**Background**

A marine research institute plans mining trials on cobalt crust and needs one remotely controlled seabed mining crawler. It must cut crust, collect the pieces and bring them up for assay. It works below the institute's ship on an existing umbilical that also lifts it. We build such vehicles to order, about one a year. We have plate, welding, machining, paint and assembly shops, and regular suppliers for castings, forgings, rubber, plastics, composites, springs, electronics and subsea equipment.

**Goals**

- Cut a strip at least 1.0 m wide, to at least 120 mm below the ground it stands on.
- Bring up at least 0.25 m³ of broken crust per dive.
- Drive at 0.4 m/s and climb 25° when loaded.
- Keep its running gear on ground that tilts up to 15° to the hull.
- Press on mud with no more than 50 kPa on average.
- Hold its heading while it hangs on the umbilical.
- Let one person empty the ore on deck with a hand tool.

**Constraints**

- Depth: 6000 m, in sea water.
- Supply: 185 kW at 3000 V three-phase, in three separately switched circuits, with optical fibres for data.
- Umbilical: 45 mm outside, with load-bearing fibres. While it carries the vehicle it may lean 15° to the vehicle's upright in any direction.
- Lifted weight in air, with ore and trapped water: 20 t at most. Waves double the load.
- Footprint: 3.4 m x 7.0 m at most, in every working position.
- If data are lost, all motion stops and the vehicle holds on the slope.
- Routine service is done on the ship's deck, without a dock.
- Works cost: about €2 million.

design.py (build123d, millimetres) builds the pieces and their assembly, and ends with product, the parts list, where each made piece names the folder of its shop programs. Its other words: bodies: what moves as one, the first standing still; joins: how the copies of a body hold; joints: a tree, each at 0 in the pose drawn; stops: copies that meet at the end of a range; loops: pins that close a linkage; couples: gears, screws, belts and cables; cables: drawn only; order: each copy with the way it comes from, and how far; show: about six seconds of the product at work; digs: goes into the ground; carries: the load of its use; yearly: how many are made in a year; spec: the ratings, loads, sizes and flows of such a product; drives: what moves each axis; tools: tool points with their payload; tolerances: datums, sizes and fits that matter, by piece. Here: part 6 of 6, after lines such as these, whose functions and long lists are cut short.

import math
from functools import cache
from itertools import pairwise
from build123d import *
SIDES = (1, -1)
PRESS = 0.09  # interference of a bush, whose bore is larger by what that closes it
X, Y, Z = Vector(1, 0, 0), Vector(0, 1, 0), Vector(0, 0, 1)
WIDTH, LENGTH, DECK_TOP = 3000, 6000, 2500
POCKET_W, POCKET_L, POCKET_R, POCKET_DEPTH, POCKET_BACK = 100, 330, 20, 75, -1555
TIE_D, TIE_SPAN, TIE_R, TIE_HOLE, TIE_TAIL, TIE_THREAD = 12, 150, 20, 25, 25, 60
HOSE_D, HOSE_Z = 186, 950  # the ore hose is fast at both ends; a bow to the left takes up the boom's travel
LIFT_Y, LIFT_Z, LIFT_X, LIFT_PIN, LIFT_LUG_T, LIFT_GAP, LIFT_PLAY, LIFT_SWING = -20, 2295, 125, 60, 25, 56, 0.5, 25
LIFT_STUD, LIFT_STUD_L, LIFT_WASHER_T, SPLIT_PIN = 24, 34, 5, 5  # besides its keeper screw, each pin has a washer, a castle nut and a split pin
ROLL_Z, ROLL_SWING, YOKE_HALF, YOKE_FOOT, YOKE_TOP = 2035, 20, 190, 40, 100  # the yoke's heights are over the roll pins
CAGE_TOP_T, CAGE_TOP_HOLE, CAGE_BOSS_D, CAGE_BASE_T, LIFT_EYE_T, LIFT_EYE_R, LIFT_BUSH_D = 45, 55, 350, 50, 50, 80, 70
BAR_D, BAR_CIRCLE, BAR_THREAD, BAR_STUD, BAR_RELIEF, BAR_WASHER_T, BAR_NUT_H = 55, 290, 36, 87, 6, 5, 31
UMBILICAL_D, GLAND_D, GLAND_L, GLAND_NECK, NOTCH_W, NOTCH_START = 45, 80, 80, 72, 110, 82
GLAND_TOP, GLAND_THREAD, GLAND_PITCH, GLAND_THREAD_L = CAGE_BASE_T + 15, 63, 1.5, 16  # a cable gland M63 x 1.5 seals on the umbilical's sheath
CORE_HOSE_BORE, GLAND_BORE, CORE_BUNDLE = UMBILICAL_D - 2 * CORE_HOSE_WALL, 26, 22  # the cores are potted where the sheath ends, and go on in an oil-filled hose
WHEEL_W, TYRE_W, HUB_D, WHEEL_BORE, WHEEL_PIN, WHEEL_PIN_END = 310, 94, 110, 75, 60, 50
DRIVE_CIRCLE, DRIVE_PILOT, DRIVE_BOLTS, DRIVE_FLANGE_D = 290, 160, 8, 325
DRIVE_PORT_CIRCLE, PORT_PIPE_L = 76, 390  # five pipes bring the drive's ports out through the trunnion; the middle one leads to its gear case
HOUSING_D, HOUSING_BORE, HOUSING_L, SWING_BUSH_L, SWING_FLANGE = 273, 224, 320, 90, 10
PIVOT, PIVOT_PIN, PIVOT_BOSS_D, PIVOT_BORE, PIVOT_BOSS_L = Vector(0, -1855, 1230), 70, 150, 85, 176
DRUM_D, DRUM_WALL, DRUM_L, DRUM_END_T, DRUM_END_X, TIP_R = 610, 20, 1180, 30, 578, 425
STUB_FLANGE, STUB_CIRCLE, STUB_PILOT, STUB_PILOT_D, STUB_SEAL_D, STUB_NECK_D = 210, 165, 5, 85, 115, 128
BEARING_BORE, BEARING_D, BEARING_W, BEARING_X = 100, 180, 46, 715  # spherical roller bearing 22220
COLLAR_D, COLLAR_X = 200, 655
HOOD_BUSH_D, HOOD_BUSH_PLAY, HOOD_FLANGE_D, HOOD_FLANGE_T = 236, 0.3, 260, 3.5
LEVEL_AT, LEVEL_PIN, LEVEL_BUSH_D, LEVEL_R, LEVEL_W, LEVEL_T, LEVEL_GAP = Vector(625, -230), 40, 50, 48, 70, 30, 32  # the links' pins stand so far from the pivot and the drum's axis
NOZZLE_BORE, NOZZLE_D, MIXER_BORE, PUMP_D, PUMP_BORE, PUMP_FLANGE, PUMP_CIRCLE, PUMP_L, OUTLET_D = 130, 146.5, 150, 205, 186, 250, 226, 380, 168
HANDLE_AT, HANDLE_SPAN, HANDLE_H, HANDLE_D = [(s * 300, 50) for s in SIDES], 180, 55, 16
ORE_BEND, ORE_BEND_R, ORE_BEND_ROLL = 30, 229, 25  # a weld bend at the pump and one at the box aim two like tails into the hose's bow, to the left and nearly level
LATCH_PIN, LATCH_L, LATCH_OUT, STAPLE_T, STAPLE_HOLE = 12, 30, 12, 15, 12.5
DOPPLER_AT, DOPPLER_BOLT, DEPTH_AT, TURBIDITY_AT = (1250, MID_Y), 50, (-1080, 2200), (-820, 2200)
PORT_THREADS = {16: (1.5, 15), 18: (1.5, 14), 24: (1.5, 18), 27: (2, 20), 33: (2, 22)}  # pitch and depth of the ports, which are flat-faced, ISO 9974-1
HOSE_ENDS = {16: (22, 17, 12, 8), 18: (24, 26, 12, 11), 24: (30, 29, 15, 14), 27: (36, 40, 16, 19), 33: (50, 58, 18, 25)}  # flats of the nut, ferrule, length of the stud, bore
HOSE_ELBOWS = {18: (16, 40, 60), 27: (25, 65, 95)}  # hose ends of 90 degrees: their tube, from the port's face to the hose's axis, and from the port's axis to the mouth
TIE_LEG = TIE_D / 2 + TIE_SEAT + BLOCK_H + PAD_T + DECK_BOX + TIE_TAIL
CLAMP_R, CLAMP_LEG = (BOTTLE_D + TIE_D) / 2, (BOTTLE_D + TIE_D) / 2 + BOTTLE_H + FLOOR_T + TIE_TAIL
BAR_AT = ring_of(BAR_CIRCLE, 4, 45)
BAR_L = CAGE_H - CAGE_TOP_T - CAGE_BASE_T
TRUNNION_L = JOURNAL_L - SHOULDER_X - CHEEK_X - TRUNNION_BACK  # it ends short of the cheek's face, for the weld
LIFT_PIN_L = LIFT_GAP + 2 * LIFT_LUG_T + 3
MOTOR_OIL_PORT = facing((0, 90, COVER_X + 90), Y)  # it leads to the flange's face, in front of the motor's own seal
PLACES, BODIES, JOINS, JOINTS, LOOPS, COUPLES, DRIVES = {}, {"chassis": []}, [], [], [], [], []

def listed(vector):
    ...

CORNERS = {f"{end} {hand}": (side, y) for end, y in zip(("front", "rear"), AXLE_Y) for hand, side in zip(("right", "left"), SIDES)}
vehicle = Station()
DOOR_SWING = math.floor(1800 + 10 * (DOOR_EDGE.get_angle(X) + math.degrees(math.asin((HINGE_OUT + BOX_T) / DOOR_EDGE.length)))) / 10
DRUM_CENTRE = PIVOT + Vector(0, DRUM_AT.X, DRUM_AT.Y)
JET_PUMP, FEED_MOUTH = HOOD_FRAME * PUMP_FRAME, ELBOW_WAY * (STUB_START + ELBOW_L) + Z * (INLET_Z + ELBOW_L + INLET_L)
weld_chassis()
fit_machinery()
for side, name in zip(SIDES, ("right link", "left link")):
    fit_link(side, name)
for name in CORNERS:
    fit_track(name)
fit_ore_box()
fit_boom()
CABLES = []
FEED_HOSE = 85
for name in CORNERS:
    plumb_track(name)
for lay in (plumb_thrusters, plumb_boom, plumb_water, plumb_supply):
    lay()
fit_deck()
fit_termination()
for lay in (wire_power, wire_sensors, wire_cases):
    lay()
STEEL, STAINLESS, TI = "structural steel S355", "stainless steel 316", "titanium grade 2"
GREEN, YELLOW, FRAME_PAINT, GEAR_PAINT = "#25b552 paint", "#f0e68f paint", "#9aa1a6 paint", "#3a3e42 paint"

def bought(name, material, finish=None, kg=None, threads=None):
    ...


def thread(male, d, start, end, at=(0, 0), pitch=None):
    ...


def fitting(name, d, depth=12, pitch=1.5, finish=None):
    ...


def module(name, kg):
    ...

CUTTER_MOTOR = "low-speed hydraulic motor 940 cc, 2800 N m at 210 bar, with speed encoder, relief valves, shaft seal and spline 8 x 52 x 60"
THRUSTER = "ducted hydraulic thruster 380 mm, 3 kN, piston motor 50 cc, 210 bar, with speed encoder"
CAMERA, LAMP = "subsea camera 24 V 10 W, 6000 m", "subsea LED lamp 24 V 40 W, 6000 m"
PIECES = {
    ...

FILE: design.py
    "Cutter motor": bought(CUTTER_MOTOR, "ductile iron", GEAR_PAINT, 62, [{**thread(False, 16, 0, 0, pitch=1.5), "from": listed(MOTOR_OIL_PORT.position), "to": listed(MOTOR_OIL_PORT.position - Y * 15)}]),
    "Cutter motor shaft": bought(CUTTER_MOTOR, "alloy steel 42CrMo4", "steel", 6),
    "Pick": bought("carbide-tipped conical pick, shank 30 with retaining sleeve", "alloy steel 42CrMo4", "steel", 1.1),
    **{name: bought(f"forged weld-on {name.lower()} for shank 30, hardened to 42 HRC", "alloy steel 42CrMo4", GEAR_PAINT) for name in ("Pick holder", "Right gauge holder", "Left gauge holder")},
    "Thruster": bought(THRUSTER, "aluminium 6061-T6", "black plastic", 38),
    "Propeller": bought(THRUSTER, "aluminium 6061-T6", "aluminium", 4),
    "Power unit": bought("subsea hydraulic power unit, oil-filled motor 3000 V 150 kW with variable pump 210 bar 380 l/min, relief valve, filter, cooler and compensated reservoir",
                         "aluminium 6061-T6", "black anodised aluminium", 850),
    "Feed pump": bought("submersible water pump 3000 V 18.6 kW, 100 m3/h at 40 m, with strainer and grooved hose tail", STAINLESS, kg=260),
    "Transformer": bought("oil-filled transformer and rectifier, 3000 V to 48 V DC 3 kW, with fuses and insulation monitor", "aluminium 6061-T6", "dark grey anodised aluminium", 150),
    "Compensator": bought("spring compensator 4 l, 0.5 bar", "acetal (POM)", "black plastic", 14),
    "Anode": bought("bolt-on zinc disc anode 150", "zinc", kg=3.4),
    "Small anode": bought("bolt-on zinc disc anode 70", "zinc", kg=0.42),
    "Valve": bought("proportional 4/3 valve ISO 4401-05, coils 24 V 1.2 A, with port seals", "ductile iron", "blackened steel", 4.5),
    "Terminal rail": bought("rail of feed-through terminals with fuses, 24 V", "PA6 V0", "grey plastic", 0.6),
    "Power terminal block": bought("terminal block with barriers, nine ways, 3600 V 60 A under oil", "phenolic laminate", "brown plastic", 0.8),
    "Connector": fitting("subsea bulkhead connector M16 x 1.5 with keyed plug, 6000 m", 16, finish="black rubber"),
    "Power connector": fitting("subsea power connector M24 x 1.5 with keyed plug, 3300 V 50 A", 24),
    "Umbilical gland": fitting(f"oil-filled hose gland M36 x 2, bore {GLAND_BORE}", 36, pitch=2),
    "Cable gland": fitting("cable gland M63 x 1.5 for 38 to 48, with NBR packing and O-ring, tight to 5 bar", GLAND_THREAD, 14, GLAND_PITCH),
    **{f"{kind} M{m}": fitting(f"{kind.lower()} M{m} x {PORT_THREADS[m][0]}, ISO 9974, with a captive NBR seal in its face", m, depth, PORT_THREADS[m][0])
       for kind in ("Hose end", "Port plug") for m, (_, _, depth, _) in HOSE_ENDS.items() if f"{kind} M{m}" in PLACES},
    **{f"Hose elbow M{m}": fitting(f"swept 90 degree hose end on a swivel nut, stud M{m} x {PORT_THREADS[m][0]}, ISO 9974, with a captive NBR seal in its face", m, HOSE_ENDS[m][2], PORT_THREADS[m][0])
       for m in HOSE_ELBOWS},
    "Ore bend": bought(f"butt-weld pipe bend DN 150, {ORE_BEND} degrees, radius {ORE_BEND_R}, EN 10253-4", STAINLESS),
    "Relief valve": fitting("relief valve with vacuum test port M16 x 1.5, opens at 0.7 bar inside, tight to 700 bar outside", 16, 18),
    "Leak probe": bought("leak probe with two gilded contacts and a keyed plug", "FR4", "green plastic", 0.005),
    "Bleed plug": fitting("port plug M10 x 1, ISO 9974", 10, 8, 1),
    "Earth lug": bought("tinned ring terminal 16 mm2, M6", "copper", "aluminium"),
    "Screen panel": bought("wedge-wire screen panel 400 x 260, slots 2", STAINLESS),
    **{name: bought("weld-on butt hinge 100, pin 12", STAINLESS) for name in ("Hinge leaf", "Hinge flap")},
    "Door pin": bought(f"hexagon screw M{LATCH_PIN} x {LATCH_L}, ISO 4017, with a nylon locking patch", STAINLESS, threads=[thread(True, LATCH_PIN, 0, -LATCH_L)]),
    "Lid handle": bought("bow handle 180 x 55, M8", STAINLESS, threads=[thread(False, 8, -HANDLE_H, 16 - HANDLE_H, (0, s * HANDLE_SPAN / 2)) for s in SIDES]),
    **{f"{name} hose clamp": bought(f"T-bolt hose clamp {d}", STAINLESS, "black rubber") for name, d in (("Ore", HOSE_D), ("Feed", FEED_HOSE), ("Core", UMBILICAL_D))},
    "Pipe coupling": bought("two-screw pipe clamp 42.4, a coupling with grip rings and an EPDM sleeve, 16 bar", STAINLESS, kg=0.4),
    "Converter": module("DC converter 48 V to 24 V 900 W", 0.5),
    "Computer": module("fanless computer 24 V 25 W", 1),
    "Multiplexer": module("fibre multiplexer with network switch 24 V 15 W", 0.5),
    "Inertial unit": module("fibre-gyro inertial unit 24 V 10 W", 0.8),
    "Camera": bought(CAMERA, TI, "aluminium", 4.5),
    "Camera port": bought(CAMERA, "glass", "black plastic", 0.2),
    "Lamp": bought(LAMP, "aluminium 6061-T6", "black anodised aluminium", 1.2),
    "Lamp window": bought(LAMP, "glass", "white plastic", 0.05),
    "Transponder": bought("acoustic positioning transponder 24 V 10 W, 6000 m", TI, "aluminium", 3),
    "Beacon": bought("strobe and radio beacon, charged from 24 V 5 W, 6000 m", TI, "aluminium", 1.8),
    "Depth sensor": bought("quartz depth sensor 24 V 1 W, 7000 m", TI, "aluminium", 1),
    "Turbidity sensor": bought("turbidity sensor 24 V 1 W, 6000 m", TI, "black plastic", 0.8),
    "Sonar": bought("scanning imaging sonar 24 V 15 W, 6000 m", TI, "aluminium", 2.5),
    "Doppler log": bought("Doppler velocity log 24 V 10 W, 6000 m", TI, "aluminium", 9, [thread(False, 8, 0, -18, (0, s * DOPPLER_BOLT)) for s in SIDES]),
}
PIECES["Port pipe"]["threads"].append(thread(False, 18, PORT_PIPE_L, PORT_PIPE_L - PORT_THREADS[18][1], pitch=1.5))
PIECES["Cage bar"]["threads"] = [thread(True, BAR_THREAD, -BAR_RELIEF, 1 - CAGE_BASE_T), thread(True, BAR_THREAD, BAR_L + BAR_RELIEF, BAR_L + BAR_STUD)]
PIECES["Lift pin"]["threads"] = [thread(True, LIFT_STUD, -LIFT_PIN_L - LIFT_WASHER_T + 0.2, -LIFT_PIN_L - LIFT_STUD_L)]
PIECES["Gland"]["threads"] = [thread(False, GLAND_THREAD, GLAND_TOP, GLAND_TOP - GLAND_THREAD_L, pitch=GLAND_PITCH)]
PIECES["Cage base"]["threads"] = [thread(False, BAR_THREAD, CAGE_BASE_T, 0, at) for at in BAR_AT]
for bolt, span, leg in (("Long U-bolt", TIE_SPAN, TIE_LEG), ("Short U-bolt", TIE_SPAN, TIE_LEG - POCKET_DEPTH), ("Bottle clamp", 2 * CLAMP_R, CLAMP_LEG)):
    PIECES[bolt]["threads"] = [thread(True, TIE_D, TIE_THREAD - leg, -leg, (0, s * span / 2)) for s in SIDES]


def held(size, **diameters):
    """Round faces that are held closer than turning does by itself: each piece's diameter, and a height on it."""
    return {name.replace("_", " "): {"features": [{"at": [d / 2, 0, z], "size": size}]} for name, (d, z) in diameters.items()}


TOLERANCES = {
    **held("H7", Swing_housing=(HOUSING_BORE, 20), Road_wheel=(WHEEL_BORE, 20), Idler_hub=(WHEEL_BORE, 20), Pivot_boss=(PIVOT_BORE, 20), Cage_lug=(LIFT_BUSH_D, 15),
           Yoke_plate=(LIFT_BUSH_D, 15), Bearing_cartridge=(BEARING_D, BEARING_X + 20), Seal_collar=(STUB_SEAL_D, COLLAR_X + 8), Hood_side=(HOOD_BUSH_D, 6),
           Hood_link=(LEVEL_BUSH_D, 15), Trunnion=(DRIVE_PILOT, TRUNNION_L - 10)),
    **held([0, 0.03], Swing_bush=(HOUSING_BORE + PRESS, -20), Wheel_bush=(WHEEL_BORE + PRESS, -20), Pivot_bush=(PIVOT_BORE + PRESS, -20), Lift_bush=(LIFT_BUSH_D + PRESS, 15),
           Link_bush=(LEVEL_BUSH_D + PRESS, 15)),
    **held([0, 0.05], Hood_bush=(HOOD_BUSH_D + PRESS, -6)),
    **held("js6", Stub_shaft=(BEARING_BORE + 0.02, BEARING_X + 20)),
}

TOLERANCES["Stub shaft"]["features"].append({"at": [(STUB_SEAL_D + 0.07) / 2, 0, COLLAR_X + 8], "size": "js6"})


def each(joint, front, rear):
    return {f"{corner} {joint}": front if corner.startswith("front") else rear for corner in CORNERS}


product = {
    "name": "Four-track subsea mining crawler robot",
    "yearly": 1,
    "pieces": PIECES,
    "bodies": BODIES,
    "joins": JOINS,
    "joints": JOINTS,
    "loops": LOOPS,
    "couples": COUPLES,
    "stops": [*({"joint": "termination", "at": s * LIFT_SWING, "between": ["Cage base-1", "Yoke lug-1"]} for s in SIDES),
              *({"joint": "termination roll", "at": s * ROLL_SWING, "between": [lug_name, "Tower lug-1"]} for s, lug_name in zip(SIDES, ("Yoke lug-1", "Yoke lug-4"))),
              *({"joint": "box door", "at": at, "between": ["Box hatch-1", other]} for at, other in ((0, "Door frame-1"), (DOOR_SWING, "Hopper half-1")))],
    "drives": DRIVES,
    "tools": [{"on": "Drum shell-1", "at": listed(DRUM_CENTRE - Z * DRUM_D / 2), "payload_kg": 100}],  # rock and mud that the head lifts
    "carries": [{"on": ["Box chute-1", "Hopper half-1", "Hopper half-2"], "newtons": 10000}],

    "digs": BODIES["hood"] + BODIES["right link"] + BODIES["left link"] + [name for name in BODIES["drum"] if name.startswith(("Pick", "Drum")) or "gauge" in name],  # the hood runs in the cut
    # Supply: the umbilical brings three separate circuits of 3000 V, three phases, an earth core and fibres to the power box. Each circuit has its own contactor,
    #   breaker, overload relay and insulation monitor on the ship, so the instruments run with both motors off, and the motors start one after the other.
    #   The earth core ends on a screw of its own in the box, and a strap, its lugs potted, joins the box to the frame. From the terminal block orange leads (50 A,
    #   with earth) go on to the power unit (150 kW, 37 A), the feed pump (18.6 kW, 5 A) and the transformer (0.6 A), which gives 48 V, fused at 25 A, to the bottle.
    #   The converter there gives 24 V, 37 A; the control board shares that, fused, among the two valve packs (8 A each), the signal box (11 A) and the bottle's
    #   computer, multiplexer and inertial unit. The signal box's lead also brings the video and the sonar data to the multiplexer.
    #   The converter's input and its output each have a plus and a minus core of 6 mm2, with thin ETFE insulation.
    # Data: every wet lead is an RS-485 line of its own, with 120 ohm at each end and an isolated port: three on the control board, for the packs and the signal box,
    #   and six on each driver board, for its encoders. A cut or flooded lead loses only what hangs on it. The bottle's modules share a fourth, dry line.
    # Oil: the power unit gives 210 bar, 380 l/min through a pressure and a return hose (bore 32) and a drain hose to each valve pack. Every motor's case and the
    #   swing housings hang on the drain gallery. Six compensators keep the oil-filled cases 0.5 bar over the sea; a seventh feeds the drum's bearings alone,
    #   and one on each side, filled with gear oil, the gear cases of its two travel drives. The wheels' hubs are open to the sea.
    # Water: the feed pump gives 100 m3/h at 4 bar to the jet pump's ring and the jet bar; the ore goes from the hood through the ore hose into the box,
    #   and the water leaves by its screen and diffuser.
    # Motors, rams: each has two hoses from a valve, whose coils (1.2 A) hang on the driver board of its pack. Right pack: cutter, right drives and swings, rear thruster.
    #   Left pack: both boom cylinders, left drives and swings, front thruster.
    # Brakes: each travel drive's is lifted by the pressure in its own hoses, and holding valves lock the rams, so all hold when the valves centre.
    # Encoders: one lead each (24 V, RS-485) from the drives, swings, thrusters, cutter and boom to a fuse and a port of their own on the driver board of their pack.
    # Sensors: cameras, lamps, sonar, transponder, beacon, depth, turbidity, Doppler log and the power unit's sensors each have a lead to the signal box.
    # Stop: the button on the ship opens the contactors of both motors; the control board cuts the 24 V of a valve pack that falls silent, and of both
    #   when the ship's data are lost or water reaches either leak probe.
    "cables": CABLES,
    "order": vehicle.steps,
    "show": [
        {"move": {"boom lift": -26, "front thruster": 720, "rear thruster": -720, **each("drive", 180, 180)}, "seconds": 1.5},
        {"move": {**each("swing", -7, 7), **each("drive", 300, 300), "cutter": 360, "termination": 10, "termination roll": 6}, "seconds": 1.5},
        {"move": {**each("swing", 0, 0), "boom lift": 0, "cutter": 1080, "termination": 0, "termination roll": 0}, "seconds": 1.5},
        {"move": {**each("drive", 480, 480), "cutter": 2160}, "seconds": 1.5, "steady": True},
    ],
    "tolerances": TOLERANCES,
    "spec": {"grams": 14_000_000, "size": [WIDTH, LENGTH, None], "volts": 3000, "watts": 185_000, "depth_m": 6000, "use": "wet, outdoor, vehicle",
             "loads": [{"on": "Potting socket-1", "newtons": 340_000, "way": [0, 0, 1]}],  # the full vehicle is lifted through the waves at 2 g
             "flows": [{"of": "water", "bar": 0.5, "in": listed((JET_PUMP * Pos(0, 0, -15)).position), "out": listed((JET_PUMP * Pos(0, 0, PUMP_L - 5)).position), "bore": 100}]},
}
